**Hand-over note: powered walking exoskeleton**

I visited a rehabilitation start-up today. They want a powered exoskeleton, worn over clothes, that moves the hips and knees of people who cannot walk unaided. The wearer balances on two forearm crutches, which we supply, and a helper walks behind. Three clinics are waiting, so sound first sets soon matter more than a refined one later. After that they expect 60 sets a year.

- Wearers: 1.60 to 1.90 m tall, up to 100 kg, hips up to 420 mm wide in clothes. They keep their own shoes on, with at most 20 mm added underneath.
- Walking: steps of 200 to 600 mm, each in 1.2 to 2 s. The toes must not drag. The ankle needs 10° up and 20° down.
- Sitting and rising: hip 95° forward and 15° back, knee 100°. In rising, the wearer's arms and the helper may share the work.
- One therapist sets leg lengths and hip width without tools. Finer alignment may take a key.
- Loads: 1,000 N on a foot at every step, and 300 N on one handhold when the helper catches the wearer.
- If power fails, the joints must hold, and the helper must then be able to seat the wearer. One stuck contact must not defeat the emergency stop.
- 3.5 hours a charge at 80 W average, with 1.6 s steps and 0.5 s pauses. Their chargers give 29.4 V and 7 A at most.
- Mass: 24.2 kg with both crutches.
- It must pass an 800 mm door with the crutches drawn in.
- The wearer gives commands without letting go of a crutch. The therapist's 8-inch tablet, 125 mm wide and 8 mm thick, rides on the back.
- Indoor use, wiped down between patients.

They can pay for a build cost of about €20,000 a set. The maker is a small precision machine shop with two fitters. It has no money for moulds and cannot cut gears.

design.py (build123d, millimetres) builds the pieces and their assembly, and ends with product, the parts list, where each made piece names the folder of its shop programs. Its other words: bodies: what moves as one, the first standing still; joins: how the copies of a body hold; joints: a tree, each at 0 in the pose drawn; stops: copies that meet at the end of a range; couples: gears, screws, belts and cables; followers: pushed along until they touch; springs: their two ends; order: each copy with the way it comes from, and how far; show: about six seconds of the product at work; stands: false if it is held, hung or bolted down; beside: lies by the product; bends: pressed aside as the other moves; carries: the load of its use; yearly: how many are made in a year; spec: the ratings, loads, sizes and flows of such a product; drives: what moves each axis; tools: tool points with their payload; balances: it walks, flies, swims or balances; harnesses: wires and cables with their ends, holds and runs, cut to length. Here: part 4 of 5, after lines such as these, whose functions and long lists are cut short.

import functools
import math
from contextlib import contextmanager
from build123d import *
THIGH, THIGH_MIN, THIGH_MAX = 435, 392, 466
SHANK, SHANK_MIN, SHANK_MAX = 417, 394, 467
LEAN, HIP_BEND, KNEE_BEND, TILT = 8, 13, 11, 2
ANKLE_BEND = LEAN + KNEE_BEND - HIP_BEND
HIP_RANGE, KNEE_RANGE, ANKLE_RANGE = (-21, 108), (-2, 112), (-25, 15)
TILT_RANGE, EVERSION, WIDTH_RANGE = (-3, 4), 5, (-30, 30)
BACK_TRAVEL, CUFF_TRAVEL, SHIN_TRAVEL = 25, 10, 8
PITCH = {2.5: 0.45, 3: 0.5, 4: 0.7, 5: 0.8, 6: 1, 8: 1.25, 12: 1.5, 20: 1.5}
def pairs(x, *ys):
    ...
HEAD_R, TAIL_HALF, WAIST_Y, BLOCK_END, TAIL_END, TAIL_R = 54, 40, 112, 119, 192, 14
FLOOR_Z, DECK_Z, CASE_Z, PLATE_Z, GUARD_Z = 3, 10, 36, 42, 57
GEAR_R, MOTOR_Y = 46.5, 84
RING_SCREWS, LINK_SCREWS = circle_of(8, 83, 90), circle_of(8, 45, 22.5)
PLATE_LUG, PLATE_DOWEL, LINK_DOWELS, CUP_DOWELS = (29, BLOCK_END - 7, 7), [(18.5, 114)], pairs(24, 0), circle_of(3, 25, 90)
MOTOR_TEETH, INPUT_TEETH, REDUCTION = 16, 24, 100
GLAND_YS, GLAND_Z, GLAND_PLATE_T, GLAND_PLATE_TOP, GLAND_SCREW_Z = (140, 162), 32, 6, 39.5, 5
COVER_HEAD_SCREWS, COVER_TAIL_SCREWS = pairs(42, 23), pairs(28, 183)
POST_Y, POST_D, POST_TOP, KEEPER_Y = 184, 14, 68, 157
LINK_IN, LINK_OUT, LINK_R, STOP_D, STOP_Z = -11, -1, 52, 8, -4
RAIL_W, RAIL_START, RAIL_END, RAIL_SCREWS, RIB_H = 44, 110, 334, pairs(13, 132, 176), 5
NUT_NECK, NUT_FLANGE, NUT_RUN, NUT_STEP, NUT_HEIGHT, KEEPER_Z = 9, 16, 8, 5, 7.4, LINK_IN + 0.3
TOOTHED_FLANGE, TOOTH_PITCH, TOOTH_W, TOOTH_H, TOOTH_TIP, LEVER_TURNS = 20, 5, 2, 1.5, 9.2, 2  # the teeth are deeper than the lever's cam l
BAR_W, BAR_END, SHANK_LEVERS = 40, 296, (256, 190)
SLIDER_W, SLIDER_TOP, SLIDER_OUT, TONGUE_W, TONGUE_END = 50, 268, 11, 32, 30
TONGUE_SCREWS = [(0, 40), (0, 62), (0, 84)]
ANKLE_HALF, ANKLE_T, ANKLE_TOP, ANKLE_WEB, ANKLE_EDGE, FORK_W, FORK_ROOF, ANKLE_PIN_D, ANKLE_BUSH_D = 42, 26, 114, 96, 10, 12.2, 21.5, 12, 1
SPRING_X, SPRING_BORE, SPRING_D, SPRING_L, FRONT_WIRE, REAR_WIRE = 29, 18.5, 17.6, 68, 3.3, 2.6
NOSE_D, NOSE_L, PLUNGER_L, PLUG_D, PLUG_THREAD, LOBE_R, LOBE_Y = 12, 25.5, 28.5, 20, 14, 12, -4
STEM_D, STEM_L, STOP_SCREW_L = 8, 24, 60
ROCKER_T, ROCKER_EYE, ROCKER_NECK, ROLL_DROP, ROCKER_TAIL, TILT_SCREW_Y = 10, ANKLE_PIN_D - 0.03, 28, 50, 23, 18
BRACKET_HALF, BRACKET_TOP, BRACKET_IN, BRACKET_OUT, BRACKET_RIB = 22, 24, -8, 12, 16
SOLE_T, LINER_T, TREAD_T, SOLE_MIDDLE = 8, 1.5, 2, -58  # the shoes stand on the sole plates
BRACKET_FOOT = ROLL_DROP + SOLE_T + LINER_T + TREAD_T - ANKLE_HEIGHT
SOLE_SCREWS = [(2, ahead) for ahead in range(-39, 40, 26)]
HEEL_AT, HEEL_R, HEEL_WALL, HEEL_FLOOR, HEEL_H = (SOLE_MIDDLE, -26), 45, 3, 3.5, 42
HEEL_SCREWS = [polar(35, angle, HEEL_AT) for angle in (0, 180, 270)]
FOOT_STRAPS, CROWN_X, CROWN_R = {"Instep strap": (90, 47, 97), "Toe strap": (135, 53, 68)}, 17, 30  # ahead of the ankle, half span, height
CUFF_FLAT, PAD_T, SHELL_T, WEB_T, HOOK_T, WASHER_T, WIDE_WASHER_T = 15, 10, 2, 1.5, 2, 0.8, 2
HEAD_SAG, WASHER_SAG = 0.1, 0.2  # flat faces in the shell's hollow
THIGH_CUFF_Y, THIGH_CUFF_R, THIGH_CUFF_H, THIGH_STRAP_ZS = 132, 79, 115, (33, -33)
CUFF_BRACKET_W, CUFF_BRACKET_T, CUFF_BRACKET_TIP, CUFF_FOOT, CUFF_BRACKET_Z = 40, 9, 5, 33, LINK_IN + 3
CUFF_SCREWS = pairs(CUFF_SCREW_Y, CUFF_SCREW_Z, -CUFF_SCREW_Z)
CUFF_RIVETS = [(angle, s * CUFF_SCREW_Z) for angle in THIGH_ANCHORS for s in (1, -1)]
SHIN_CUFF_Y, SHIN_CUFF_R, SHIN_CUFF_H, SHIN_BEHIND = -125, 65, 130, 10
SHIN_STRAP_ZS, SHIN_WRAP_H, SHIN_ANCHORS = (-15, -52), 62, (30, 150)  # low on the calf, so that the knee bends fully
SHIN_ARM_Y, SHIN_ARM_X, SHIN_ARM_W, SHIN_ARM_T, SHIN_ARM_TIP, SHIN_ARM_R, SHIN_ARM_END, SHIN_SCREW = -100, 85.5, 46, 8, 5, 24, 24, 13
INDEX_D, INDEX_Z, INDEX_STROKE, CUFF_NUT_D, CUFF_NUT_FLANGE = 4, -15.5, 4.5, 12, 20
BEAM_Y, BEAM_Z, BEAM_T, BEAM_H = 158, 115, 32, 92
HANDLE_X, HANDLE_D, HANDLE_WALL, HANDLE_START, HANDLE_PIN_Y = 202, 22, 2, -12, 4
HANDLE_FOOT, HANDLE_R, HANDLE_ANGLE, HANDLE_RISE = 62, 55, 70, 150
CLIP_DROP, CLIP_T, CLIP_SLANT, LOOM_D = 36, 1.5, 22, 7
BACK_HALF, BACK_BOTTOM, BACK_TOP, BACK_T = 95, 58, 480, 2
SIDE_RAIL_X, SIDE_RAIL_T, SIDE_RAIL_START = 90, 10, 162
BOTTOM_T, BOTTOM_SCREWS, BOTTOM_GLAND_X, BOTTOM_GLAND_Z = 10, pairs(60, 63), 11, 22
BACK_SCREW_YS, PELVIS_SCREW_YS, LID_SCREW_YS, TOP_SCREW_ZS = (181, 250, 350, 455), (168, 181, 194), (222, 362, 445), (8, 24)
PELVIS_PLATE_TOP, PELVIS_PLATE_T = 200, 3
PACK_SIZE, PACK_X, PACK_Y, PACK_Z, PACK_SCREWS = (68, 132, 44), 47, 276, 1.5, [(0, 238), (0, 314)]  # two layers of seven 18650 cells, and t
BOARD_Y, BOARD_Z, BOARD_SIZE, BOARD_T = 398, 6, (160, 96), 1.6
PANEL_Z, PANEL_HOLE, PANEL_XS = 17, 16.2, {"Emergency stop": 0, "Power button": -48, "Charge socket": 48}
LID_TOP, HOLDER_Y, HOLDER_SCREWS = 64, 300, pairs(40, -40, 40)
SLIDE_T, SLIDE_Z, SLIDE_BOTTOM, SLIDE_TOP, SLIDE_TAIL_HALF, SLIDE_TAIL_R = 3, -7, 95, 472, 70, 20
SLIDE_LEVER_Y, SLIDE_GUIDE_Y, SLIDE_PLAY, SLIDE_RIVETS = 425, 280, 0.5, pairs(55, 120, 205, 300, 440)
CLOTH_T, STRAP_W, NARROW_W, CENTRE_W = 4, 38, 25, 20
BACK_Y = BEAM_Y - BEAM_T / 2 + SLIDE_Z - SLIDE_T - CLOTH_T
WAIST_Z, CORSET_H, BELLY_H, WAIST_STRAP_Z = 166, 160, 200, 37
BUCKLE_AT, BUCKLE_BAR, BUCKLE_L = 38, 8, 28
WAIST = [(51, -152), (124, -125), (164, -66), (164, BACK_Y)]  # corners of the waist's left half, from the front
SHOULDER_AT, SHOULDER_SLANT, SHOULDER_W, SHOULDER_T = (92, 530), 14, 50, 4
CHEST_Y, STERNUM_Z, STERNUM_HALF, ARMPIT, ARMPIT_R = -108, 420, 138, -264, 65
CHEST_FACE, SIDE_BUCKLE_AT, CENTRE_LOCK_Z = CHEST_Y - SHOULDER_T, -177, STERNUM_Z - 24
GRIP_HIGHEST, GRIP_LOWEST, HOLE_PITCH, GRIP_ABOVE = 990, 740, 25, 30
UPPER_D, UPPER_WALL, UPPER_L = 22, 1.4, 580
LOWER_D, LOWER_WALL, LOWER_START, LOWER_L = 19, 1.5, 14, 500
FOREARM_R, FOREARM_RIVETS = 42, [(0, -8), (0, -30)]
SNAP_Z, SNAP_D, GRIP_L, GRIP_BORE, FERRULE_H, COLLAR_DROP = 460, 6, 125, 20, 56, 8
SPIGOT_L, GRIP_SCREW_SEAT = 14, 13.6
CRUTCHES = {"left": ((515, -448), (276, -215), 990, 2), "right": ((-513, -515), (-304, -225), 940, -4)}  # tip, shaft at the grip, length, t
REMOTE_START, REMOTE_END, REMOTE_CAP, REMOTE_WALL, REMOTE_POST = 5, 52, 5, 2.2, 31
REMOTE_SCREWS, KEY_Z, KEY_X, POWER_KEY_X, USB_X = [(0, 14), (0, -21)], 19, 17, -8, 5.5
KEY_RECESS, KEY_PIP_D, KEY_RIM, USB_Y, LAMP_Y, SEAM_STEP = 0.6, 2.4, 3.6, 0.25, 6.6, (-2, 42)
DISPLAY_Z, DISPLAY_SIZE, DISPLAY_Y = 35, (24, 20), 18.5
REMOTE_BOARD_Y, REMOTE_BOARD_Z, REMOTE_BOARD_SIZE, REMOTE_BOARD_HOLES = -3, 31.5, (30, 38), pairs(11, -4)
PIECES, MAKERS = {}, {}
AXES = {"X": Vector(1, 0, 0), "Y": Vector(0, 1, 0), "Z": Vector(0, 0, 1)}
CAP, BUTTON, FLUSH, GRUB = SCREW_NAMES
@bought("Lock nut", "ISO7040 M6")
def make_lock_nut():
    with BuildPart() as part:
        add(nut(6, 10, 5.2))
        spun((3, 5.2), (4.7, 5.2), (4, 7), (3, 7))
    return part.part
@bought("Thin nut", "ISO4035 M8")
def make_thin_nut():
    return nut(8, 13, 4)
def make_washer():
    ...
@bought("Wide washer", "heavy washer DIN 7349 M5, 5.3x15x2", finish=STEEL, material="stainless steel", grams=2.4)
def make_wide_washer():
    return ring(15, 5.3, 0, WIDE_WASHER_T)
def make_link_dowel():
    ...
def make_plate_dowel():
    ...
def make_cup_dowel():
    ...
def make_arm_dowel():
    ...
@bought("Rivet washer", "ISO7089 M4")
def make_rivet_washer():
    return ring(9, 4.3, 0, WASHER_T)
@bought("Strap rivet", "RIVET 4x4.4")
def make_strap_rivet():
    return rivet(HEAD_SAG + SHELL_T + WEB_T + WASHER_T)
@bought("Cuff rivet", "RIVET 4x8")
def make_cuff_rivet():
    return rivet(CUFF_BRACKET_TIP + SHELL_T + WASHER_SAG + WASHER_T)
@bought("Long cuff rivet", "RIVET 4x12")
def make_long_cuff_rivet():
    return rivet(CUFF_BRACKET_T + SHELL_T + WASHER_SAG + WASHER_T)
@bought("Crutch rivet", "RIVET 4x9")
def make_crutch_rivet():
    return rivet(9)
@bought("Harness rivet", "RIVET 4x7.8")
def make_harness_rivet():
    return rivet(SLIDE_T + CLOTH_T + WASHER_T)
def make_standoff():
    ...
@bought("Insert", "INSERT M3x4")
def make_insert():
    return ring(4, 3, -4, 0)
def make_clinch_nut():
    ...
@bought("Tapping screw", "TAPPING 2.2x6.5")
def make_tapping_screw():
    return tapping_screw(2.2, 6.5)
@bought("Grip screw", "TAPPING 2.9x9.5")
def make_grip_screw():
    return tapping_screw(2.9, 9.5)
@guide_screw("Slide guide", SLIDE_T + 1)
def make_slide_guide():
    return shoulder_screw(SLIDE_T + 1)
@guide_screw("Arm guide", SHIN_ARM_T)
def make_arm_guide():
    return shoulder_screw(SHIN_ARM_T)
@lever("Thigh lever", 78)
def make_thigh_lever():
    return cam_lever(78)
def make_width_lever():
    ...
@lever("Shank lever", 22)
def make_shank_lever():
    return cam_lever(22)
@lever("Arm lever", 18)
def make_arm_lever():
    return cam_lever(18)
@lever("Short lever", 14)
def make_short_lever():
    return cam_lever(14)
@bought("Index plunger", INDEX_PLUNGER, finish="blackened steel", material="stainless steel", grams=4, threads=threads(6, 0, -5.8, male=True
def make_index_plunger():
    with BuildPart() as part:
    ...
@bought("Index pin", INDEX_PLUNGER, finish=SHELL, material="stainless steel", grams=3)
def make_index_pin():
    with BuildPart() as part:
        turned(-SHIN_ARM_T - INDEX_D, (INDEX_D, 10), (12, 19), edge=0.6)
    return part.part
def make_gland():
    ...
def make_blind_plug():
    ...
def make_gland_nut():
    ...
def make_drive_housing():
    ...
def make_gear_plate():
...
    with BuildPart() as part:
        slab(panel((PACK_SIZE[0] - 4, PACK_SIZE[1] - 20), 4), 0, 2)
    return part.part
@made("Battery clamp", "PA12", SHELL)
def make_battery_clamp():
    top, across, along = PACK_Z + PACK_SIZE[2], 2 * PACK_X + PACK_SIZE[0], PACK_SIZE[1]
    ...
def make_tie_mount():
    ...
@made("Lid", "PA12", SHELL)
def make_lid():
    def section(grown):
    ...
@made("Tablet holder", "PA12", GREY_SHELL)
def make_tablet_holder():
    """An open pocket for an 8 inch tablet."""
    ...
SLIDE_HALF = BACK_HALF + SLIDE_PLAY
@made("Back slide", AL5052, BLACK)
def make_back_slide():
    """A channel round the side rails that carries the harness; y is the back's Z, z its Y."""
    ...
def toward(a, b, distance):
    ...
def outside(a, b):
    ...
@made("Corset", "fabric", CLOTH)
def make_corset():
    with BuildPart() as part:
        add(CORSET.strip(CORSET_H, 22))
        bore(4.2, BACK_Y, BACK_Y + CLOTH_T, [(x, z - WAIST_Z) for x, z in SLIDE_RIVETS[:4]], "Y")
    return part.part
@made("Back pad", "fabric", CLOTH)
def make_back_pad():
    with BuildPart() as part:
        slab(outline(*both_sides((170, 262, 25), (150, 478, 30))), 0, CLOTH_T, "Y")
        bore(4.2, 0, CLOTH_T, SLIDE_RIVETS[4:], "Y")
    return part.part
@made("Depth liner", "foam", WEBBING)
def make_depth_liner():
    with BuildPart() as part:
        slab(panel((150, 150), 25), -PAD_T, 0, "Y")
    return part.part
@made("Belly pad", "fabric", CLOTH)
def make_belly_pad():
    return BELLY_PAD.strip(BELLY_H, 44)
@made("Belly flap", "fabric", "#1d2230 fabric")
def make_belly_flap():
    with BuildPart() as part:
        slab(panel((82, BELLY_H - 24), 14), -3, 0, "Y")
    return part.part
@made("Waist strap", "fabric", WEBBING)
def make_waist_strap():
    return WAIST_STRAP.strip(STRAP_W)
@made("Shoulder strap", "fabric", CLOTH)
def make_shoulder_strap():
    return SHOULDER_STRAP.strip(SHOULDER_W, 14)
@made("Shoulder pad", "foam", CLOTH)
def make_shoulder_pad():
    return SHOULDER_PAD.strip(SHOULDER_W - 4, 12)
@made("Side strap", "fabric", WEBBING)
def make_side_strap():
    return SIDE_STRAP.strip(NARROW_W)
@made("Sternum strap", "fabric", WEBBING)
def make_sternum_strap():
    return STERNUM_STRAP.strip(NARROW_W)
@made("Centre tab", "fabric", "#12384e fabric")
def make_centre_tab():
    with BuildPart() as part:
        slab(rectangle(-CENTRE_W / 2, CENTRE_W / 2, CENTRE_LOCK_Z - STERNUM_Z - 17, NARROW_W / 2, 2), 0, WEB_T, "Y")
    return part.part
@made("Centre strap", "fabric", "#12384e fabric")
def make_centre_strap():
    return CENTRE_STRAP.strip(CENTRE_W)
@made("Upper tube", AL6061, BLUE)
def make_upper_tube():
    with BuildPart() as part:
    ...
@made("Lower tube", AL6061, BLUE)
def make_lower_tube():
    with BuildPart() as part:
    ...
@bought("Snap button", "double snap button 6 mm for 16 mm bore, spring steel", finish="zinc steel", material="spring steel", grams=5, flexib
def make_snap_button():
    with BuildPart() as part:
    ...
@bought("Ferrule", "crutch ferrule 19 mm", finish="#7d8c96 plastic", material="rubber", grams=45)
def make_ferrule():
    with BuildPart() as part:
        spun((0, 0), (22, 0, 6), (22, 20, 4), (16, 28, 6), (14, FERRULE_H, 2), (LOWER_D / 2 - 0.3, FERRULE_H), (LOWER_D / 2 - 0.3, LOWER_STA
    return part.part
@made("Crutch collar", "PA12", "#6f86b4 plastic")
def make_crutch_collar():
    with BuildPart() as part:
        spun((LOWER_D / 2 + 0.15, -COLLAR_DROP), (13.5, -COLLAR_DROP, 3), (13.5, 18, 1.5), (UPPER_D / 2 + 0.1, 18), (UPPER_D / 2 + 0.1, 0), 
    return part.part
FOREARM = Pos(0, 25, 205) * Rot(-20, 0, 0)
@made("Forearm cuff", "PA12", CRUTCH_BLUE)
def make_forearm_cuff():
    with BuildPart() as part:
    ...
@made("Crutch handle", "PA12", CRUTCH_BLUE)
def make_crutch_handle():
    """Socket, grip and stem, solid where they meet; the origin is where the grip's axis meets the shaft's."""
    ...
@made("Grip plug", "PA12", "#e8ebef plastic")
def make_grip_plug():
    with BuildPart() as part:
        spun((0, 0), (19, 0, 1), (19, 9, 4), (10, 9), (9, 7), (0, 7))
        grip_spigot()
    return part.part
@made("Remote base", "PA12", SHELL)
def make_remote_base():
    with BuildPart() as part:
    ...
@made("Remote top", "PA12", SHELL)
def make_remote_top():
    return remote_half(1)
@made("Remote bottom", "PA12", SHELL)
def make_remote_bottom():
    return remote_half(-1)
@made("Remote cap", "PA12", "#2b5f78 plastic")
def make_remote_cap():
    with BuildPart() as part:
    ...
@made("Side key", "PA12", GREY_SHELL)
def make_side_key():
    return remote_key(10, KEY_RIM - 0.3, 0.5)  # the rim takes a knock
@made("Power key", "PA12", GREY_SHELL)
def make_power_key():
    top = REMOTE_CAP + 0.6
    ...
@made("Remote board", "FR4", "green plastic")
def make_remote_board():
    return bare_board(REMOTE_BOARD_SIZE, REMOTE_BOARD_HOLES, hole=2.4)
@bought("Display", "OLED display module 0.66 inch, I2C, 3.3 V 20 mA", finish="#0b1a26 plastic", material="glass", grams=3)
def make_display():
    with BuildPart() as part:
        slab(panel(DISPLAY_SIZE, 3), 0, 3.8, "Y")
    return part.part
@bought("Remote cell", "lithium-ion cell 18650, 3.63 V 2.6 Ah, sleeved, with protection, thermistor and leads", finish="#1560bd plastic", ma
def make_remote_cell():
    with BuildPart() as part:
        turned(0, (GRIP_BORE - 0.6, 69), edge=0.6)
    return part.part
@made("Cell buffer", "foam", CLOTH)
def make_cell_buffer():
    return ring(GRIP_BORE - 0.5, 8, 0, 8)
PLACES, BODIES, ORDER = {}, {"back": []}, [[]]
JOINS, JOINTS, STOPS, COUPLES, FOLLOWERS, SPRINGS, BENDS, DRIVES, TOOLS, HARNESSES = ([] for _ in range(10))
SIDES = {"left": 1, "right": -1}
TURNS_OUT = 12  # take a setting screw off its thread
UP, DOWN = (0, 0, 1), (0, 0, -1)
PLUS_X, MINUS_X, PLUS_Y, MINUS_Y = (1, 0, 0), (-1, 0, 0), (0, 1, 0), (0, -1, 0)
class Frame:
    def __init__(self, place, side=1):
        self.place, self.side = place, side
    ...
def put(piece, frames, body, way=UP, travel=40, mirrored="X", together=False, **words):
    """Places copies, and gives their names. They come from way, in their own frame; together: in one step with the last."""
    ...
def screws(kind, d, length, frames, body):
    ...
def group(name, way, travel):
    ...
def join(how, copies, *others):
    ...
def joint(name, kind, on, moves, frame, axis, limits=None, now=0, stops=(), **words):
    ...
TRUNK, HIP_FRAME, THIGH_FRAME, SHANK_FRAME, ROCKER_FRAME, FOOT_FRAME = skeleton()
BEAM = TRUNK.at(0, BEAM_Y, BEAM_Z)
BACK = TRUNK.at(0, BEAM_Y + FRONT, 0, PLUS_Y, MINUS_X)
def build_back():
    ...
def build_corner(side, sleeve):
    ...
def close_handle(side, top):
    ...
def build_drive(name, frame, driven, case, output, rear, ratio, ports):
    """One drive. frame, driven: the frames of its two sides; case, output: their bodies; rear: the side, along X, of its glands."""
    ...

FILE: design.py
def build_foot(side, slider, ankle):
    s, rocker_body, foot_body = SIDES[side], f"{side} rocker", f"{side} foot"
    rocker_frame, foot = ROCKER_FRAME.on(s), FOOT_FRAME.on(s)
    block = put("Ankle block", ankle, slider)
    for k in (1, -1):
        join("press", put("Ankle bush", ankle.at(z=k * FORK_W / 2, up=(0, 0, -k)), slider, path=[ankle.way(0, 0, -7 * k), ankle.way(0, -40, 0)]), block)
    rocker = put("Ankle rocker", rocker_frame, rocker_body, MINUS_Y)
    join("press", put("Ankle pin", rocker_frame.at(z=-ANKLE_T / 2), rocker_body), rocker)
    ends = []
    for name, way, length, limit in (("Rear", -1, REAR_SPRING, ANKLE_RANGE[0]), ("Front", 1, FRONT_SPRING, ANKLE_RANGE[1])):
        body, barrel = f"{side} {name.lower()} plunger", ankle.at(-way * SPRING_X, up=PLUS_Y)
        now, highest = plunger_tip(way * ANKLE_BEND), plunger_tip(way * limit)
        follower = put("Plunger", barrel.at(z=now), body, travel=120)
        spring = put(f"{name} spring", barrel.at(z=PLUG_Y - length), slider, travel=100)
        put("Spring plug", barrel.at(z=PLUG_Y), slider)
        stop = screws(GRUB, 8, STOP_SCREW_L, barrel.at(z=highest + PLUNGER_L + STEM_L + STOP_SCREW_L), slider)
        put("Thin nut", barrel.at(z=PLUG_Y + PLUG_L), slider)
        joint(body, "slide", slider, body, barrel, UP, (plunger_tip(0), highest), now, [[follower, block], [follower, stop]])
        ends.append([rocker, follower])
        FOLLOWERS.append({"joint": body, "between": [follower, rocker], "toward": -1})
        SPRINGS.append({"copy": spring, "from": [body, barrel.point(z=PLUG_Y - length)], "to": [slider, barrel.point(z=PLUG_Y)]})
    joint(f"{side} ankle", "hinge", slider, rocker_body, ankle, DOWN, ANKLE_RANGE, ANKLE_BEND, ends, holds_by=ends[0][::-1])

    sole = foot.at(0, BRACKET_FOOT - SOLE_T, 0, MINUS_X, UP)
    with group(foot_body, rocker_frame.way(*MINUS_Y), 60):
        plate = put(f"{side.title()} sole plate", sole, foot_body, mirrored="Z")
        bracket = put("Foot bracket", foot, foot_body, PLUS_Y)
        screws(FLUSH, 6, 20, [sole.at(x, 0, z, MINUS_Y) for x, z in SOLE_SCREWS], foot_body)
        put("Heel cup", sole.at(HEEL_AT[0], SOLE_T, HEEL_AT[1]), foot_body, PLUS_Y)
        screws(FLUSH, 4, 8, [sole.at(x, SOLE_T + HEEL_FLOOR, z, PLUS_Y) for x, z in HEEL_SCREWS], foot_body)
        for piece, (ahead, _, height) in FOOT_STRAPS.items():
            over = sole.at(SOLE_MIDDLE, height - CROWN_R, ahead)
            strap = join("glue", put(piece, over, foot_body, mirrored="Z", in_place="threaded"), plate)  # the plate takes the pull; the glue only keeps it from sliding
            join("sew", put("Foot hook tape", over, foot_body, mirrored="Z", in_place="wound"), strap)
        liner = join("glue", put("Tread liner", sole.at(0, -LINER_T / 2), foot_body, MINUS_Y, mirrored="Y"), plate)
        join("glue", put("Tread", sole.at(0, -LINER_T - TREAD_T / 2), foot_body, MINUS_Y, mirrored="Y"), liner)
    screws(CAP, 6, 55, foot.at(BRACKET_HALF, up=PLUS_X), foot_body)
    put("Lock nut", foot.at(-BRACKET_HALF, up=MINUS_X), foot_body)
    slant, loosened = math.radians(TILT), {f"{side} {which} tilt screw": 720 for which in ("upper", "lower")}
    for body, y in zip(loosened, (TILT_SCREW_Y, -TILT_SCREW_Y)):
        head = foot.at(0, y, ROCKER_T / 2 / math.cos(slant) + (y + 2.4) * math.tan(slant) + 10)
        setter = screws(GRUB, 6, 10, head, body)
        joint(body, "screw", foot_body, body, head, UP, (0, 360 * TURNS_OUT), pitch=PITCH[6], comes_out=True)
    joint(f"{side} foot tilt", "hinge", rocker_body, foot_body, foot, MINUS_X, (0, EVERSION), TILT, [[bracket, rocker]] * 2, holds_by=[setter, rocker], after=loosened)


def build_leg(side, hip_link):
    s, hip, thigh, knee, shank, slider = SIDES[side], *(f"{side} {part}" for part in ("hip link", "upper thigh", "lower thigh", "upper shank", "lower shank"))
    upper, lower, shank_frame = THIGH_FRAME.on(s) * Rot(0, 0, 180), THIGH_FRAME.on(s).at(0, -THIGH), SHANK_FRAME.on(s)
    with group(f"{side} hip drive", upper.way(*UP), 30):
        hip_drive = build_drive(f"{side} hip", Frame(upper.location()), HIP_FRAME.on(s), thigh, hip, -s, -s * REDUCTION, ("Gland", "Gland"))
        hip_drive["post"] = join("press", put("Lever post", upper.at(0, POST_Y), thigh), hip_drive["housing"])
    screws(FLUSH, 4, 18, HIP_FRAME.on(s).each(LINK_SCREWS, LINK_IN, DOWN), hip)
    joint(f"{side} hip", "hinge", hip, thigh, upper, DOWN, HIP_RANGE, HIP_BEND, [[hip_drive["bush"], hip_link]] * 2)

    with group(f"{side} knee drive", lower.way(*MINUS_Y), 100):
        knee_drive = build_drive(f"{side} knee", Frame(lower.location()), shank_frame, knee, shank, s, -s * REDUCTION, ("Blind plug", "Gland"))
        rail = put("Thigh rail", lower, knee, DOWN)
        screws(FLUSH, 6, 16, lower.each(RAIL_SCREWS[:2], CUFF_BRACKET_Z, DOWN), knee)
        screws(FLUSH, 6, 20, lower.each(RAIL_SCREWS[2:], LINK_IN, DOWN), knee)
    clamp = put("Toothed nut", upper.at(0, POST_Y, LINK_IN + NUT_STEP), f"{side} thigh nut", DOWN)
    keeper = put("Rail keeper", upper.at(0, KEEPER_Y), thigh, DOWN)
    screws(FLUSH, 5, 20, upper.at(0, KEEPER_Y, KEEPER_Z, DOWN), thigh)
    joint(f"{side} thigh length", "slide", thigh, knee, lower, MINUS_Y, (THIGH_MIN, THIGH_MAX), THIGH, [[rail, clamp], [rail, keeper]], holds_by=[clamp, rail],
          after={f"{side} thigh lever": 360 * LEVER_TURNS, f"{side} thigh nut": LEVER_TURNS * PITCH[6]})

    link = put(f"{side.title()} knee link", shank_frame, shank, DOWN)
    join("press", put("Link dowel", shank_frame.each(LINK_DOWELS, LINK_IN + 0.8), shank, DOWN), link)
    screws(FLUSH, 4, 18, shank_frame.each(LINK_SCREWS, LINK_IN, DOWN), shank)
    joint(f"{side} knee", "hinge", knee, shank, lower, UP, KNEE_RANGE, KNEE_BEND, [[knee_drive["bush"], link]] * 2)

    ankle = shank_frame.at(0, -SHANK)
    with group(slider, ankle.way(*MINUS_Y), 130):
        build_foot(side, slider, ankle.at(z=LINK_OUT))
        put("Shank slider", ankle, slider)
        screws(BUTTON, 5, 20, ankle.each(TONGUE_SCREWS, SLIDER_OUT), slider)
    nuts = put("Clamp nut", [ankle.at(0, y, LINK_IN + NUT_STEP) for y in SHANK_LEVERS], slider, DOWN)
    put("Shank lever", [ankle.at(0, y, SLIDER_OUT) for y in SHANK_LEVERS], slider)
    joint(f"{side} shank length", "slide", shank, slider, ankle, MINUS_Y, (SHANK_MIN, SHANK_MAX), SHANK, [[copy, link] for copy in nuts], holds_by=[nuts[0], link])
    return hip_drive, knee_drive, clamp, rail


def close_leg(side, hip_drive, knee_drive, clamp, rail):
    for drive in (hip_drive, knee_drive):
        frame = drive["frame"]
        put(f"{drive['name'].capitalize()} cover", frame, drive["case"], travel=80)
        screws(BUTTON, 3, 8, frame.each(COVER_HEAD_SCREWS, PLATE_Z + 3) + frame.each(COVER_TAIL_SCREWS, DECK_Z + 3), drive["case"])
    # To set the length, the lever is opened, turned back and pushed in, which lifts the nut's teeth out of the rail's
    top, nut_body, lever_body = hip_drive["frame"].at(0, POST_Y, POST_TOP), f"{side} thigh nut", f"{side} thigh lever"
    handle = put("Thigh lever", top, lever_body, travel=90)
    joint(nut_body, "slide", hip_drive["case"], nut_body, top, DOWN, (0, LEVER_TURNS * PITCH[6]), stops=[[clamp, rail], [handle, hip_drive["post"]]],
          holds_by=[clamp, rail], after={lever_body: 360 * LEVER_TURNS})
    joint(lever_body, "screw", nut_body, lever_body, top, UP, (0, 360 * TURNS_OUT), pitch=PITCH[6], comes_out=True)


def rivet_straps(name, frame, body, cuff):
    straps = []
    for z in cuff.levels:
        level = frame.at(z=z)
        with group(f"{body} ring {len(straps) + 1}", frame.way(*PLUS_X), 30):
            loop = put("Cuff ring", level * cuff.ring_place(), body)
            put(f"{name} ring strap", level, body, mirrored="Z", in_place="threaded")
        straps.append(put(f"{name} strap", level, body, mirrored="Z", in_place="threaded"))
        join("sew", put(f"{name} hook tape", level, body, mirrored="Z", in_place="wound"), straps[-1])
    anchors = [frame * cuff.place(WEB_T, angle, z) for angle, z in cuff.rivets]
    put("Rivet washer", anchors, body, travel=10)
    put("Strap rivet", [anchor.at(z=WASHER_T) for anchor in anchors], body, travel=15)
    return straps


def line_cuff(name, frame, body, levels, shell, straps):
    middle = frame.at(z=sum(levels) / 2)
    join("glue", put(f"{name} pad", frame, body, mirrored="Z", in_place="wound"), shell)  # by hook and loop
    wrap = join("sew", put(f"{name} wrap", middle, body, mirrored="Z", in_place="wound"), *straps)
    join("glue", put(f"{name} wrap pad", middle, body, mirrored="Z", in_place="wound"), wrap)


def build_cuffs(side):
    s, cuff, shank, arm_body, index, shin = SIDES[side], *(f"{side} {part}" for part in ("thigh cuff", "upper shank", "shin arm", "index pin", "shin cuff"))
    frame = THIGH_FRAME.on(s).at(0, THIGH_CUFF_Y - THIGH, CUFF_BRACKET_Z - CUFF_BRACKET_T - THIGH_CUFF_R, PLUS_Y, UP)
    with group(cuff, frame.way(*MINUS_X), 20):
        bracket = put("Cuff bracket", frame, cuff, mirrored="Z")
        shell = put("Thigh shell", frame, cuff, MINUS_Y, mirrored="Z")
        rivets = [frame * THIGH_CUFF.place(0, angle, z) for angle, z in CUFF_RIVETS]
        put("Rivet washer", [spot.at(z=-SHELL_T - WASHER_SAG, up=DOWN) for spot in rivets], cuff, travel=10)
        put("Long cuff rivet", [spot.at(z=CUFF_BRACKET_T) for spot in rivets[:2]], cuff, travel=20)
        put("Cuff rivet", [spot.at(z=CUFF_BRACKET_TIP) for spot in rivets[2:]], cuff, travel=15)
        straps = rivet_straps("Thigh", frame, cuff, THIGH_CUFF)
    seats = [frame.at(THIGH_CUFF_R, y, z, MINUS_X) for y, z in CUFF_SCREWS]
    washers = put("Wide washer", seats, f"{side} lower thigh")
    clamps = screws(BUTTON, 5, 18, [spot.at(z=WIDE_WASHER_T) for spot in seats], f"{side} lower thigh")
    line_cuff("Thigh", frame, cuff, THIGH_STRAP_ZS, shell, straps)
    joint(cuff, "slide", f"{side} lower thigh", cuff, frame, PLUS_Y, (-CUFF_TRAVEL, CUFF_TRAVEL), stops=[[bracket, screw] for screw in clamps[:2]], holds_by=[washers[0], bracket])
    TOOLS.append({"on": shell, "at": frame.point(), "payload_kg": 10})  # the thigh of a wearer of 100 kg

    frame = SHANK_FRAME.on(s).at(SHIN_BEHIND, SHIN_CUFF_Y, LINK_OUT - SHIN_ARM_X, PLUS_Y, UP)
    level, front = frame.at(z=SHIN_ARM_Y - SHIN_CUFF_Y), frame * Rot(0, 0, 180)
    face = level.at(SHIN_ARM_X + SHIN_ARM_T, -SHIN_BEHIND, 0, PLUS_X, DOWN)
    arm = put("Shin arm", level, arm_body, MINUS_Y, 70, "Z")
    guide = put("Arm guide", face.at(0, SHIN_SCREW, -SHIN_ARM_T), shank)
    handle = put("Arm lever", face.at(0, -SHIN_SCREW), shank)
    catch = [put("Index plunger", face.at(-INDEX_Z), arm_body), put("Index pin", face.at(-INDEX_Z), index, together=True)]
    joint(arm_body, "slide", shank, arm_body, frame, MINUS_Y, (-CUFF_TRAVEL, SHIN_ARM_END + SHIN_BEHIND + SHIN_SCREW + CUFF_TRAVEL), stops=[[arm, guide]],
          holds_by=[handle, arm], comes_out=True, after={index: INDEX_STROKE})
    joint(index, "slide", arm_body, index, face.at(-INDEX_Z), UP, (0, INDEX_STROKE), holds_by=catch)
    with group(shin, frame.way(*PLUS_Y), 30):
        shell = put("Shin shell", front, shin)
        nuts = join("glue", put("Cuff nut", [front.at(x, SHIN_CUFF_R - SHELL_T, z, PLUS_Y) for x, z in CUFF_NUTS], shin, DOWN), shell)
        straps = rivet_straps("Shin", front, shin, SHIN_CUFF)
    seats = [front.at(x, SHIN_CUFF_R + SHIN_ARM_TIP, z, PLUS_Y) for x, z in CUFF_NUTS]
    washers = put("Wide washer", seats, shin)
    screws(BUTTON, 5, 10, [spot.at(z=WIDE_WASHER_T) for spot in seats], shin)
    line_cuff("Shin", front, shin, SHIN_STRAP_ZS, shell, straps)
    joint(shin, "slide", arm_body, shin, frame, PLUS_X, (-SHIN_TRAVEL, SHIN_TRAVEL), stops=[[arm, nuts[0]]] * 2, holds_by=[washers[0], arm])
    TOOLS.append({"on": shell, "at": frame.point(), "payload_kg": 6})  # his shank and foot


def fit_batteries():
    join("glue", put("Battery pad", BACK.each(pairs(PACK_X, PACK_Y), 0), "back"), "Back plate-1")
    put("Battery", BACK.each(pairs(PACK_X, PACK_Y), PACK_Z), "back")


def close_back():
    put("Battery clamp", BACK.at(0, PACK_Y), "back", travel=50)
    screws(CAP, 4, 55, BACK.each(PACK_SCREWS, PACK_Z + PACK_SIZE[2] + 4), "back")
    put("Pelvis plate", BACK.at(z=BEAM_T), "back")
    screws(BUTTON, 6, 14, BACK.each(BEAM_SCREWS, BEAM_T + PELVIS_PLATE_T), "back")
    screws(BUTTON, 5, 10, BACK.each(pairs(SIDE_RAIL_X, *PELVIS_SCREW_YS), BEAM_T + PELVIS_PLATE_T), "back")
    screws(BUTTON, 4, 10, BACK.each(BOTTOM_SCREWS, BEAM_T + PELVIS_PLATE_T), "back")
    lid, holder = put("Lid", BACK, "back"), BACK.at(0, HOLDER_Y, LID_TOP)
    screws(BUTTON, 4, 10, BACK.each(pairs(SIDE_RAIL_X, *LID_SCREW_YS), BEAM_T + 3), "back")
    join("press", put("Insert", holder.each(HOLDER_SCREWS, 0), "back"), lid)  # set hot
    put("Tablet holder", holder, "back")
    screws(FLUSH, 3, 8, holder.each(HOLDER_SCREWS, 3), "back")


def narrow_buckle(mouth, body):
    copy = put("Narrow buckle", mouth, body, mirrored="Y")
    put("Narrow buckle plug", mouth, body, mirrored="Y", together=True)
    return copy


def build_harness():
    body, channel = "harness", TRUNK.at(0, BEAM_Y + FRONT)
    with group(body, TRUNK.way(*MINUS_Y), 50):
        slide = put("Back slide", channel, body)
        corset = put("Corset", TRUNK.at(z=WAIST_Z), body, MINUS_Y)
        pad = put("Back pad", TRUNK.at(0, BACK_Y), body, MINUS_Y)
        put("Rivet washer", [TRUNK.at(x, BACK_Y, z, MINUS_Y) for x, z in SLIDE_RIVETS], body)
        put("Harness rivet", [channel.at(x, SLIDE_Z, z, PLUS_Y) for x, z in SLIDE_RIVETS], body)
        for z, under in ((WAIST_Z, corset), (370, pad)):
            join("glue", put("Depth liner", TRUNK.at(0, BACK_Y, z), body, MINUS_Y), under)  # by hook and loop
    guides = put("Slide guide", [channel.on(s).at(BACK_HALF, BEAM_T / 2, SLIDE_GUIDE_Y, PLUS_X) for s in (1, -1)], "back")
    levers = put("Short lever", [channel.on(s).at(SLIDE_HALF + SLIDE_T, BEAM_T / 2, SLIDE_LEVER_Y, PLUS_X) for s in (1, -1)], "back")
    joint("back height", "slide", "back", body, TRUNK, UP, (-BACK_TRAVEL, BACK_TRAVEL), stops=[[slide, guides[0]]] * 2, holds_by=[levers[0], slide])

    belts = [TRUNK.on(s).at(z=WAIST_Z + k * WAIST_STRAP_Z) for s in (1, -1) for k in (1, -1)]
    out = outside(WAIST[0], WAIST[1])
    spot = Vector(toward(WAIST[0], WAIST[1], BUCKLE_AT)) + out * CLOTH_T
    with group("belly pad", TRUNK.way(*MINUS_Y), 50):
        belly = put("Belly pad", TRUNK.at(z=WAIST_Z), body)
        join("sew", put("Belly flap", TRUNK.at(0, WAIST[0][1] - CLOTH_T, WAIST_Z), body, MINUS_Y), belly)
        for belt in belts:
            mouth = belt.at(spot.X, spot.Y, 0, tuple(out), (-out.Y, out.X, 0))
            join("sew", put("Wide buckle", mouth, body, mirrored="Y"), belly)
            put("Wide buckle plug", mouth, body, mirrored="Y", together=True)
    join("sew", put("Waist strap", belts, body, mirrored="Z", in_place="threaded"), corset)
    shoulders = []
    for s in (1, -1):
        loop = (TRUNK.on(s).at(SHOULDER_AT[0], 0, SHOULDER_AT[1]) * Rot(0, -SHOULDER_SLANT, 0)).at(up=PLUS_X)
        shoulders.append(join("sew", put("Shoulder strap", loop, body, MINUS_X, mirrored="Z"), pad))
        join("glue", put("Shoulder pad", loop, body, mirrored="Z", travel=55), shoulders[-1])
        join("sew", narrow_buckle(loop.at(CHEST_FACE, SIDE_BUCKLE_AT, 0, MINUS_X, MINUS_Y), body), shoulders[-1])
        join("sew", put("Side strap", loop, body, mirrored="Z", in_place="threaded"), pad)
    sternum = TRUNK.at(0, CHEST_FACE, STERNUM_Z)
    with group("sternum strap", TRUNK.way(*MINUS_Y), 30):
        buckle = narrow_buckle(sternum.at(BUCKLE_L / 2, up=MINUS_Y), body)
        tab = join("sew", put("Centre tab", sternum, body, PLUS_Y), buckle)
        join("sew", put("Ladder lock", TRUNK.at(0, CHEST_FACE, CENTRE_LOCK_Z, MINUS_Y, DOWN), body), tab)
        for s, strap in zip((1, -1), shoulders):
            join("sew", put("Sternum strap", sternum.on(s), body, mirrored="Z", in_place="threaded"), strap)
    join("sew", put("Centre strap", TRUNK.at(up=PLUS_X), body, in_place="threaded"), belly)


def build_remote(frame, body, handle):
    join("glue", put("Cell buffer", frame.at(z=28 - GRIP_L), body, travel=110), handle)
    put("Remote cell", frame.at(z=36 - GRIP_L), body, travel=100)
    put("Cell buffer", frame.at(z=-21), body)
    base = put("Remote base", frame, body)
    join("press", put("Insert", frame.each(REMOTE_SCREWS, REMOTE_POST), body), base)  # set hot
    with group("remote case", frame.way(*UP), 40):
        put("Remote bottom", frame, body)
        board = frame.at(0, REMOTE_BOARD_Y, REMOTE_BOARD_Z, PLUS_Y)
        put("Remote board", board, body)
        put("Tapping screw", board.each(REMOTE_BOARD_HOLES, BOARD_T), body)
        put("Side key", [frame.at(k * KEY_X, 0, KEY_Z, (k, 0, 0)) for k in (1, -1)], body, PLUS_X)
        top = put("Remote top", frame, body, PLUS_Y)
        join("glue", put("Display", frame.at(0, DISPLAY_Y, DISPLAY_Z), body, PLUS_Y), top)
    with group("remote cap", frame.way(*UP), 20):
        put("Remote cap", frame.at(z=REMOTE_END), body)
        put("Power key", frame.at(POWER_KEY_X, 0, REMOTE_END + KEY_RECESS), body, DOWN)
    screws(FLUSH, 3, 30, frame.each(REMOTE_SCREWS, REMOTE_END + REMOTE_CAP), body)


def build_crutch(side):
    (tip, top, length, twist), body = CRUTCHES[side], f"{side} crutch"
    lean = math.asin(math.dist(tip, top) / length)
    shaft = Vector(top[0] - tip[0], top[1] - tip[1], length * math.cos(lean))
    frame = Frame(Plane((*tip, 16 * math.sin(lean) + 6 * (1 - math.cos(lean))), AXES["Y"].cross(shaft), shaft).location * Rot(0, 0, twist))
    with group(body, (SIDES[side], 0, 0), 100):
        lower = put("Lower tube", frame.at(z=LOWER_START), "back")
        ferrule = join("press", put("Ferrule", frame, "back", DOWN, 60), lower)
        snap = put("Snap button", frame.at(z=SNAP_Z), "back", travel=110)
        mouth = frame.at(z=length - GRIP_ABOVE - UPPER_L)
        with group(f"{side} crutch top", frame.way(*UP), 220):
            upper = put("Upper tube", mouth, body)
            collar = join("glue", put("Crutch collar", mouth, body, DOWN), upper)
            handle = join("glue", put("Crutch handle", frame.at(z=length), body, travel=90), upper)
            forearm = frame.at(z=length) * FOREARM
            put("Forearm cuff", forearm, body, MINUS_Y)
            put("Crutch rivet", [forearm.at(x, FOREARM_R + 10, z, PLUS_Y) for x, z in FOREARM_RIVETS], body)
        end = frame.at(0, -GRIP_L, length, MINUS_Y)
        if side == "right":
            build_remote(end, body, handle)
        else:
            put("Grip plug", end, body)
        put("Grip screw", end.at(0, -GRIP_SCREW_SEAT, -SPIGOT_L / 2, MINUS_Y), body)
    ends = [end + COLLAR_DROP + UPPER_L + GRIP_ABOVE for end in (FERRULE_H, LOWER_START + LOWER_L + 2)]  # with the snap button pressed in; it locks at each hole
    joint(f"{side} crutch length", "slide", "back", body, frame, UP, ends, length, [[collar, ferrule]], holds_by=[snap, upper], comes_out=True)
    BENDS.extend([snap, piece] for piece in (upper, collar))
    return end


LOOM_X, TIE_YS = 8.6, (190, 285)
pelvis_sleeve = build_back()
corners = {side: build_corner(side, pelvis_sleeve) for side in SIDES}
limbs = {side: build_leg(side, corners[side]["link"]) for side in SIDES}
fit_batteries()
close_back()
for side in SIDES:
    corners[side]["button"] = close_handle(side, corners[side]["top"])
    close_leg(side, *limbs[side])
    build_cuffs(side)
build_harness()
grip_ends = {side: build_crutch(side) for side in SIDES}

# ======== Wiring
# Rails:  VBAT    25.55 V from both packs, 10 A fuse each; charged at 29.4 V, 7 A through the socket, a 10 A fuse and two diodes
#         LEG1/2  25.55 V through two 30 A relays in series and a 10 A fuse a leg, for the bridges: 1.5 A a leg walking, 8 A rising; the drivers keep a leg to 10 A
#         ON      25.55 V, 2 A fuse, through the power button: the 3.3 V, 3 A converter for supervisor and computer, and the emergency stop
#         SAFE1/2 25.55 V from ON through both contacts of the emergency stop and two 3 A relays in series, 1 A fuse a leg: the drivers' gates and logic,
#                 and the brakes' coils: 0.65 A a leg for the 0.2 s in which the brakes lift, then 0.25 A, as they are held at half duty
#         each driver makes 12 V, 0.6 A for its gates and 3.3 V for its encoders; the remote has its own cell, 3.63 V, charged at 5 V, 0.5 A
# Budget: brakes 7 W, drivers 6 W, relays, supervisor and computer 5.5 W; the bridges take 77 W in a step and 10 W in the pause after it.
#         At the middle timing, 1.6 s and 0.5 s, that is 80 W, or 3.6 h from the packs' 291 Wh; with no pauses, 95 W and 3 h.
# Motors: each on its driver's J3 by its motor leads, its thermistor on J9. Power, SAFE and CAN come by the leg's loom, and go on by the thigh's loom.
# CAN: a screened twisted pair from plug to plug, with a choke at each node; the screen is grounded at the main board.
# Encoders: joint on J6, motor on J7, by the encoder cables. Hip and knee brakes: on J8 by their leads, behind a 0.5 A fuse; they close when SAFE goes.
# Emergency stop: main board J9. It, or the supervisor, drops the relays of LEG and SAFE together. Handle buttons (the ordinary stop): J7 and J8, in the legs' looms.

POWER, PHASE, SWITCH, SIGNAL, THIN, FINE = "AWG16 {} silicone", "AWG18 {} silicone", "AWG24 {} silicone", "AWG26 {} silicone", "AWG26 {} PTFE", "AWG28 {} PTFE"
SPI = {"+3V3": "red", "GND": "black", "SCK": "yellow", "MISO": "green", "MOSI": "blue"}


def socket(board, ref, **words):
    return {"board": board, "ref": f"J{ref}", **words}


def terminals(copy, by, frame, at, out, pitch):
    return {"on": copy, "by": by, "at": frame.point(*at), "out": frame.way(*out), "row": frame.way(*PLUS_X), "pitch": pitch}


def hold(frame, at, along, **words):
    return {**words, "at": frame.point(*at), "along": frame.way(*along)}


def led(frame, *points):
    return [frame.point(*point) for point in points]


def wires(start, end, size, amps, colours):
    return [[net, f"{start}.{pin}", f"{end}.{pin}", size.format(colour), amps] for pin, (net, colour) in enumerate(colours, 1)]


def can_bus(start, end, screen):
    cores = [[net, str(pin), str(pin), colour, 0.05] for net, pin, colour in (("CANH", 1, "yellow"), ("CANL", 2, "green"), (screen, 4, "black"))]
    return [{"kind": "1x2x0.14 screened twisted pair robot cable with drain wire", "d": 2.9, "from": start, "to": end, "cores": cores}]


def cable(name, after, start, end, via, size, amps, colours, **holds):
    HARNESSES.append({"name": name, "after": after, "ends": {"a": start, "b": end}, "holds": holds, "runs": [["a", *via, "b"]], "wires": wires("a", "b", size, amps, colours)})


def wire_drive(drive):
    frame, driver, name, after = drive["frame"], drive["driver"], drive["name"].capitalize(), drive["last"]
    cable(f"{name} motor leads", after, terminals(drive["stator"], "lead", frame, (2, MOTOR_Y + 27.5, 33.8), PLUS_Y, 2.5), socket(driver, 3),
          [60, *led(frame, (2, 121, 34), (3, 134, 39), (11, 137, 46), (18, 131, 43))], PHASE, 8, zip("UVW", ("red", "yellow", "black")))
    cable(f"{name} thermistor leads", after, terminals(drive["stator"], "lead", frame, (-4.5, MOTOR_Y + 27.2, 33.5), PLUS_Y, 1), socket(driver, 9),
          [34, *led(frame, (-5, 121, 33.5), (-10, 128, 30))], FINE, 0.01, [("NTC", "white"), ("GND", "black")])
    cable(f"{name} joint encoder", after, socket(drive["encoders"][0], 1), socket(driver, 6, keyed="white sleeve"),
          [36, "tape", 130, *led(frame, (-14, 72, 60), (-15, 96, 60), (-19, 122, 54), (-23, 136, 36))], FINE, 0.02, [*SPI.items(), ("CS>CS_JOINT", "white")],
          tape=hold(frame, (0, MOTOR_Y / 2, GUARD_Z + 1.3), (-0.6, 0.8, 0), by="tape", on=drive["guard"]))
    cable(f"{name} motor encoder", after, socket(drive["encoders"][1], 1), socket(driver, 7, keyed="grey sleeve"),
          [80, *led(frame, (8, 109, 59), (-10, 121, 50), (-21, 128, 34))], FINE, 0.02, [*SPI.items(), ("CS>CS_MOTOR", "grey")])
    cable(f"{name} brake leads", after, terminals(drive["brake"], "lead", frame, (0, MOTOR_Y + 21, 8), PLUS_Y, 1.4), socket(driver, 8),
          [50, *led(frame, (0, 117, 8), (0, 121.5, 14), (-1, 121.5, 25), (-2, 126, 29))], SIGNAL, 0.25, [("COIL", "red"), ("BRAKE", "blue")])


def drive_entry(drive, port, power, bus):
    """Ends, holds and runs of a loom from one of a drive's glands to its board."""
    frame, rear, y, key = drive["frame"], drive["rear"], GLAND_YS[port], drive["name"].split()[1]
    ends = {f"{key} power": socket(drive["driver"], power, fitted_in_place=True),
            f"{key} bus": socket(drive["driver"], bus, fitted_in_place=True, keyed="either socket serves")}
    holds = {f"{key} gland": hold(frame, (rear * (TAIL_HALF + 11.5), y, GLAND_Z), PLUS_X, by=drive["ports"][port])}
    x = 8 if power == 2 else -8
    length, way = (90, [(28, 161, 32), (8, 158, 35), (-14, 163, 35)]) if port else (66, [(29, 142, 34), (21, 153, 39), (21, 165, 35)])
    runs = [[f"{key} gland", 72 if port or rear * x > 0 else 86, *led(frame, (rear * 30, y, GLAND_Z + 3), (x + rear * 9, 166, 46)), f"{key} power"],
            [f"{key} gland", length, *led(frame, *[(rear * across, along, z) for across, along, z in way]), f"{key} bus"]]
    return ends, holds, runs


def wire_leg(side):
    s, k, corner, (hip, knee, _, _) = SIDES[side], 1 + (side == "right"), corners[side], limbs[side]
    back, beam, trunk, thigh, after = BACK.on(s), BEAM.on(s), TRUNK.on(s), THIGH_FRAME.on(s), f"Shank lever-{2 * k}"
    near = {drive["name"]: 5 if drive["rear"] > 0 else 4 for drive in (hip, knee)}
    ends, holds, runs = drive_entry(hip, 0, 1, near[hip["name"]])
    ends |= {end: socket("Main board-1", ref + k, fitted_in_place=True, keyed="either socket serves") for end, ref in (("power", 2), ("bus", 4), ("key", 6))}
    ends["button"] = terminals(corner["button"], "JST PH 2", corner["top"], (0, 0, 6), DOWN, 2)
    holds |= {"fork": hold(back, (-LOOM_X, 330, 21), (0, -1, -0.5)), "gland": hold(back, (-BOTTOM_GLAND_X, BACK_BOTTOM - 5.5, BOTTOM_GLAND_Z), MINUS_Y, by=f"Gland-{k}"),
              "clip": hold(corner["tab"], (0, -CLIP_DROP, 5.5), MINUS_X, by=corner["clip"]),
              "tape": hold(beam, (HANDLE_X - 4, FRONT - 1.6, -30), UP, by="tape", on=corner["block"]),
              **{f"tie {n}": hold(back, (-LOOM_X, y, 4.5 + LOOM_D / 2), MINUS_Y, tie=f"Tie mount-{2 * k - 2 + n}") for n, y in enumerate(TIE_YS, 1)}}
    runs += [["power", 55, *led(back, (-11, 361, 39), (-10, 351, 35), (-9, 342, 27)), "fork"],
             ["bus", 56, *led(back, (-22, 361, 29), (-12, 347, 29)), "fork"],
             ["key", 42, *led(back, (-22, 354, 23), (-11, 344, 24)), "fork"],
             {"via": ["fork", 48, "tie 2", 95, "tie 1", 142, *led(back, (-10, 136, 25.5), (-11, 98, 26)), "gland", 285, *led(trunk, (35, 162, -15), (95, 172, 5), (150, 179, 55)), "clip",
                      486, *led(trunk, (240, 180, 15), (258, 185, -75), (255, 145, -165), (252, 75, -162)), "hip gland"], "cover": "sleeve"},
             {"via": ["clip", 85, *led(beam, (175, 10, -58), (190, -12, -54)), "tape", 330, *led(beam, (HANDLE_X - 4, FRONT - 8, -8), (HANDLE_X - 4, FRONT + 2, 0)),
                      *led(beam, (HANDLE_X, 50, 0), (HANDLE_X, 82, 10)), *led(corner["top"], (0, 0, -HANDLE_RISE), (0, 0, -20)), "button"], "cover": "sleeve"}]
    HARNESSES.append({"name": f"{side.title()} leg loom", "after": after, "ends": ends, "holds": holds, "runs": runs,
                      "wires": wires("power", "hip power", POWER, 5, [("GND", "black"), (f"LEG{k}>VM", "brown")])
                      + [[f"SAFE{k}>SAFE", "bus.3", "hip bus.3", SIGNAL.format("orange"), 0.65]] + wires("key", "button", THIN, 0.01, [(f"KEY{k}", "white"), ("GND", "grey")]),
                      "cables": can_bus("bus", "hip bus", "GND>SCREEN")})
    upper, lower = drive_entry(hip, 1, 2, 9 - near[hip["name"]]), drive_entry(knee, 1, 1, 9 - near[knee["name"]])
    loop = {"via": ["hip gland", 220, *led(thigh, (100, -170, GLAND_Z), (130, -THIGH / 2, GLAND_Z), (100, 170 - THIGH, GLAND_Z)), "knee gland"], "cover": "sleeve"}
    HARNESSES.append({"name": f"{side.title()} thigh loom", "after": after, "ends": upper[0] | lower[0], "holds": upper[1] | lower[1], "runs": [*upper[2], loop, *lower[2]],
                      "wires": wires("hip power", "knee power", POWER, 3, [("GND", "black"), ("VM", "brown")])
                      + [["SAFE", "hip bus.3", "knee bus.3", SIGNAL.format("orange"), 0.33]], "cables": can_bus("hip bus", "knee bus", "SCREEN")})


def wire_back():
    for k, s in ((1, -1), (2, 1)):
        cable(f"Battery {k} leads", "Battery-2", terminals(f"Battery-{3 - k}", "lead", BACK.on(-s), (-72, PACK_Y + PACK_SIZE[1] / 2, 15), PLUS_Y, 3.2),
              socket("Main board-1", k, keyed="either socket serves"),
              [60, *led(BACK, (s * 72, 349, 22), (s * 68, 354, 36), (s * 58, 360, 39))], POWER, 7, [("GND", "black"), (f"PACK{k}", "red")])
    for piece, ref, depth, length, over, size, amps, colours in (
            ("Emergency stop", 9, 24, 42, (-2, 436, 27), SWITCH, 1.4, [("ON", "red"), ("COIL1", "violet"), ("COIL1", "violet"), ("COIL2", "orange")]),
            ("Power button", 10, 24, 48, (-34, 436, 26), SWITCH, 1.6, [("FUSED", "red"), ("ON", "orange"), ("RING", "white"), ("GND", "black")]),
            ("Charge socket", 11, 14, 55, (57, 438, 33), POWER, 7, [("GND", "black"), ("CHARGE", "red")])):
        cable(f"{piece} wires", "@top panel", socket("Main board-1", ref), terminals(f"{piece}-1", "solder", BACK, (PANEL_XS[piece], BACK_TOP + BACK_T - depth, PANEL_Z), MINUS_Y, 3.5),
              [length, *led(BACK, over)], size, amps, colours)


def wire_remote(frame):
    cable("Cell leads", "@remote case", terminals("Remote cell-1", "lead", frame, (0, 0, -20), UP, 1.4), socket("Remote board-1", 2),
          [62, *led(frame, (0, 1, 4), (-5, 8, 17), (-8, 12, 26))], SIGNAL, 0.5, [("CELL", "red"), ("GND", "black")])
    cable("Display wires", "Display-1", terminals("Display-1", "lead", frame, (8, DISPLAY_Y, DISPLAY_Z + 7), MINUS_Y, 1), socket("Remote board-1", 3),
          [22, *led(frame, (9, 12, 36))], FINE, 0.02, [("GND", "black"), ("+3V3", "red"), ("SDA", "blue"), ("SCL", "yellow")])


for side in SIDES:
    for drive in limbs[side][:2]:
        wire_drive(drive)
    wire_leg(side)
wire_back()
wire_remote(grip_ends["right"])


def stride(left, right):
    """Hip, knee and ankle angles of both legs, from standing straight."""
    return {f"{side} {name}": angle - now for side, leg in zip(SIDES, (left, right)) for name, angle, now in zip(("hip", "knee", "ankle"), leg, (HIP_BEND, KNEE_BEND, ANKLE_BEND))}


STAND, LIFT, REACH, TRAIL = (HIP_BEND, KNEE_BEND, ANKLE_BEND), (56, 74, 8), (32, 5, -4), (-2, 14, 12)
WALK = [(LIFT, STAND), (REACH, TRAIL), (STAND, LIFT), (TRAIL, REACH), (LIFT, STAND), (REACH, TRAIL), (STAND, LIFT), (STAND, STAND)]
LOADS = [{"on": "Handle-1", "newtons": 300, "way": UP, "at": corners["left"]["top"].point(z=-65)},  # a helper catches the wearer
         {"on": "Shin arm-1", "newtons": 500, "way": MINUS_Y}, {"on": "Cuff bracket-1", "newtons": 742, "way": PLUS_Y},  # rising at the peak torque
         {"on": "Thigh shell-1", "newtons": 330, "way": MINUS_Y}, {"on": "Shin shell-1", "newtons": 352, "way": PLUS_Y}]  # the straps at the rated torque

if __name__ == "__main__":
    assembly = Compound(children=[
        *[place * make_back_plate() for place in PLACES["Back plate"]],  # Back plate
        *[place * make_standoff() for place in PLACES["Standoff"]],  # Standoff
        *[place * make_clinch_nut() for place in PLACES["Clinch nut"]],  # Clinch nut
        *[place * make_pelvis_sleeve() for place in PLACES["Pelvis sleeve"]],  # Pelvis sleeve
        *[place * MAKERS["Button screw M6x14"]() for place in PLACES["Button screw M6x14"]],  # Button screw M6x14
        *[place * make_side_rail() for place in PLACES["Side rail"]],  # Side rail
        *[place * make_bottom_panel() for place in PLACES["Bottom panel"]],  # Bottom panel
        *[place * MAKERS["Button screw M5x10"]() for place in PLACES["Button screw M5x10"]],  # Button screw M5x10
        *[place * MAKERS["Button screw M4x10"]() for place in PLACES["Button screw M4x10"]],  # Button screw M4x10
        *[place * make_gland() for place in PLACES["Gland"]],  # Gland
        *[place * make_gland_nut() for place in PLACES["Gland nut"]],  # Gland nut
        *[place * make_tie_mount() for place in PLACES["Tie mount"]],  # Tie mount
        *[place * make_main_board() for place in PLACES["Main board"]],  # Main board
        *[place * make_computer() for place in PLACES["Computer"]],  # Computer
        *[place * MAKERS["Button screw M3x6"]() for place in PLACES["Button screw M3x6"]],  # Button screw M3x6
        *[place * make_top_panel() for place in PLACES["Top panel"]],  # Top panel
        *[place * make_emergency_stop() for place in PLACES["Emergency stop"]],  # Emergency stop
        *[place * make_panel_nut() for place in PLACES["Panel nut"]],  # Panel nut
        *[place * make_power_button() for place in PLACES["Power button"]],  # Power button
        *[place * make_charge_socket() for place in PLACES["Charge socket"]],  # Charge socket
        *[place * make_left_corner_block() for place in PLACES["Left corner block"]],  # Left corner block
        *[place * make_width_tube() for place in PLACES["Width tube"]],  # Width tube
        *[place * make_tube_plug() for place in PLACES["Tube plug"]],  # Tube plug
        *[place * make_handle() for place in PLACES["Handle"]],  # Handle
        *[place * MAKERS["Set screw M4x6"]() for place in PLACES["Set screw M4x6"]],  # Set screw M4x6
        *[place * make_handle_grip() for place in PLACES["Handle grip"]],  # Handle grip
        *[place * make_loom_clip() for place in PLACES["Loom clip"]],  # Loom clip
        *[place * MAKERS["Button screw M5x16"]() for place in PLACES["Button screw M5x16"]],  # Button screw M5x16
        *[place * make_clamp_pad() for place in PLACES["Clamp pad"]],  # Clamp pad
        *[place * make_width_lever() for place in PLACES["Width lever"]],  # Width lever
        *[place * make_tilt_bracket() for place in PLACES["Tilt bracket"]],  # Tilt bracket
        *[place * make_tilt_pin() for place in PLACES["Tilt pin"]],  # Tilt pin
        *[place * make_washer() for place in PLACES["Washer"]],  # Washer
        *[place * MAKERS["Cap screw M8x50"]() for place in PLACES["Cap screw M8x50"]],  # Cap screw M8x50
        *[place * make_left_hip_link() for place in PLACES["Left hip link"]],  # Left hip link
        *[place * make_link_dowel() for place in PLACES["Link dowel"]],  # Link dowel
        *[place * make_arm_dowel() for place in PLACES["Arm dowel"]],  # Arm dowel
        *[place * MAKERS["Button screw M6x20"]() for place in PLACES["Button screw M6x20"]],  # Button screw M6x20
        *[place * make_left_corner_cover() for place in PLACES["Left corner cover"]],  # Left corner cover
        *[place * make_right_corner_block() for place in PLACES["Right corner block"]],  # Right corner block
        *[place * make_right_hip_link() for place in PLACES["Right hip link"]],  # Right hip link
        *[place * make_right_corner_cover() for place in PLACES["Right corner cover"]],  # Right corner cover
        *[place * make_drive_housing() for place in PLACES["Drive housing"]],  # Drive housing
        *[place * make_bearing_o_ring() for place in PLACES["Bearing O-ring"]],  # Bearing O-ring
        *[place * make_output_bearing_outer() for place in PLACES["Output bearing outer"]],  # Output bearing outer
        *[place * make_output_bearing_inner() for place in PLACES["Output bearing inner"]],  # Output bearing inner
        *[place * make_stop_bush() for place in PLACES["Stop bush"]],  # Stop bush
        *[place * MAKERS["Cap screw M4x25"]() for place in PLACES["Cap screw M4x25"]],  # Cap screw M4x25
        *[place * MAKERS["Cap screw M4x18"]() for place in PLACES["Cap screw M4x18"]],  # Cap screw M4x18
        *[place * make_output_hub() for place in PLACES["Output hub"]],  # Output hub
        *[place * make_hub_o_ring() for place in PLACES["Hub O-ring"]],  # Hub O-ring
        *[place * make_cup_dowel() for place in PLACES["Cup dowel"]],  # Cup dowel
        *[place * make_flexspline() for place in PLACES["Flexspline"]],  # Flexspline
        *[place * MAKERS["Cap screw M5x12"]() for place in PLACES["Cap screw M5x12"]],  # Cap screw M5x12
        *[place * make_face_o_ring() for place in PLACES["Face O-ring"]],  # Face O-ring
        *[place * make_circular_spline() for place in PLACES["Circular spline"]],  # Circular spline
        *[place * make_input_shaft() for place in PLACES["Input shaft"]],  # Input shaft
        *[place * make_key() for place in PLACES["Key"]],  # Key
        *[place * make_wave_generator() for place in PLACES["Wave generator"]],  # Wave generator
        *[place * make_small_bearing_outer() for place in PLACES["Small bearing outer"]],  # Small bearing outer
        *[place * make_small_bearing_inner() for place in PLACES["Small bearing inner"]],  # Small bearing inner
        *[place * make_input_bearing_outer() for place in PLACES["Input bearing outer"]],  # Input bearing outer
        *[place * make_input_bearing_inner() for place in PLACES["Input bearing inner"]],  # Input bearing inner
        *[place * make_stator() for place in PLACES["Stator"]],  # Stator
        *[place * make_motor_shaft() for place in PLACES["Motor shaft"]],  # Motor shaft
        *[place * make_rotor() for place in PLACES["Rotor"]],  # Rotor
        *[place * make_magnet() for place in PLACES["Magnet"]],  # Magnet
        *[place * make_plate_dowel() for place in PLACES["Plate dowel"]],  # Plate dowel
        *[place * make_gear_plate() for place in PLACES["Gear plate"]],  # Gear plate
        *[place * MAKERS["Button screw M4x14"]() for place in PLACES["Button screw M4x14"]],  # Button screw M4x14
        *[place * make_pulley_key() for place in PLACES["Pulley key"]],  # Pulley key
        *[place * make_input_pulley() for place in PLACES["Input pulley"]],  # Input pulley
        *[place * MAKERS["Set screw M3x10"]() for place in PLACES["Set screw M3x10"]],  # Set screw M3x10
        *[place * make_motor_pulley() for place in PLACES["Motor pulley"]],  # Motor pulley
        *[place * MAKERS["Set screw M3x5"]() for place in PLACES["Set screw M3x5"]],  # Set screw M3x5
        *[place * make_encoder_rod() for place in PLACES["Encoder rod"]],  # Encoder rod
        *[place * make_magnet_cup() for place in PLACES["Magnet cup"]],  # Magnet cup
        *[place * make_idler_stud() for place in PLACES["Idler stud"]],  # Idler stud
        *[place * make_idler_roller() for place in PLACES["Idler roller"]],  # Idler roller
        *[place * make_belt() for place in PLACES["Belt"]],  # Belt
        *[place * MAKERS["Countersunk screw M4x18"]() for place in PLACES["Countersunk screw M4x18"]],  # Countersunk screw M4x18
        *[place * make_belt_guard() for place in PLACES["Belt guard"]],  # Belt guard
        *[place * make_encoder_board() for place in PLACES["Encoder board"]],  # Encoder board
        *[place * MAKERS["Button screw M3x20"]() for place in PLACES["Button screw M3x20"]],  # Button screw M3x20
        *[place * make_brake() for place in PLACES["Brake"]],  # Brake
        *[place * make_brake_hub() for place in PLACES["Brake hub"]],  # Brake hub
        *[place * MAKERS["Cap screw M3x12"]() for place in PLACES["Cap screw M3x12"]],  # Cap screw M3x12
        *[place * make_brake_release() for place in PLACES["Brake release"]],  # Brake release
        *[place * make_release_spring() for place in PLACES["Release spring"]],  # Release spring
        *[place * make_end_cap() for place in PLACES["End cap"]],  # End cap
        *[place * make_thermal_pad() for place in PLACES["Thermal pad"]],  # Thermal pad
        *[place * make_driver_board() for place in PLACES["Driver board"]],  # Driver board
        *[place * MAKERS["Button screw M3x8"]() for place in PLACES["Button screw M3x8"]],  # Button screw M3x8
        *[place * make_gland_plate() for place in PLACES["Gland plate"]],  # Gland plate
        *[place * MAKERS["Button screw M4x12"]() for place in PLACES["Button screw M4x12"]],  # Button screw M4x12
        *[place * make_lever_post() for place in PLACES["Lever post"]],  # Lever post
        *[place * make_blind_plug() for place in PLACES["Blind plug"]],  # Blind plug
        *[place * make_thigh_rail() for place in PLACES["Thigh rail"]],  # Thigh rail
        *[place * MAKERS["Countersunk screw M6x16"]() for place in PLACES["Countersunk screw M6x16"]],  # Countersunk screw M6x16
        *[place * MAKERS["Countersunk screw M6x20"]() for place in PLACES["Countersunk screw M6x20"]],  # Countersunk screw M6x20
        *[place * make_toothed_nut() for place in PLACES["Toothed nut"]],  # Toothed nut
        *[place * make_rail_keeper() for place in PLACES["Rail keeper"]],  # Rail keeper
        *[place * MAKERS["Countersunk screw M5x20"]() for place in PLACES["Countersunk screw M5x20"]],  # Countersunk screw M5x20
        *[place * make_left_knee_link() for place in PLACES["Left knee link"]],  # Left knee link
        *[place * make_ankle_block() for place in PLACES["Ankle block"]],  # Ankle block
        *[place * make_ankle_bush() for place in PLACES["Ankle bush"]],  # Ankle bush
        *[place * make_ankle_rocker() for place in PLACES["Ankle rocker"]],  # Ankle rocker
        *[place * make_ankle_pin() for place in PLACES["Ankle pin"]],  # Ankle pin
        *[place * make_plunger() for place in PLACES["Plunger"]],  # Plunger
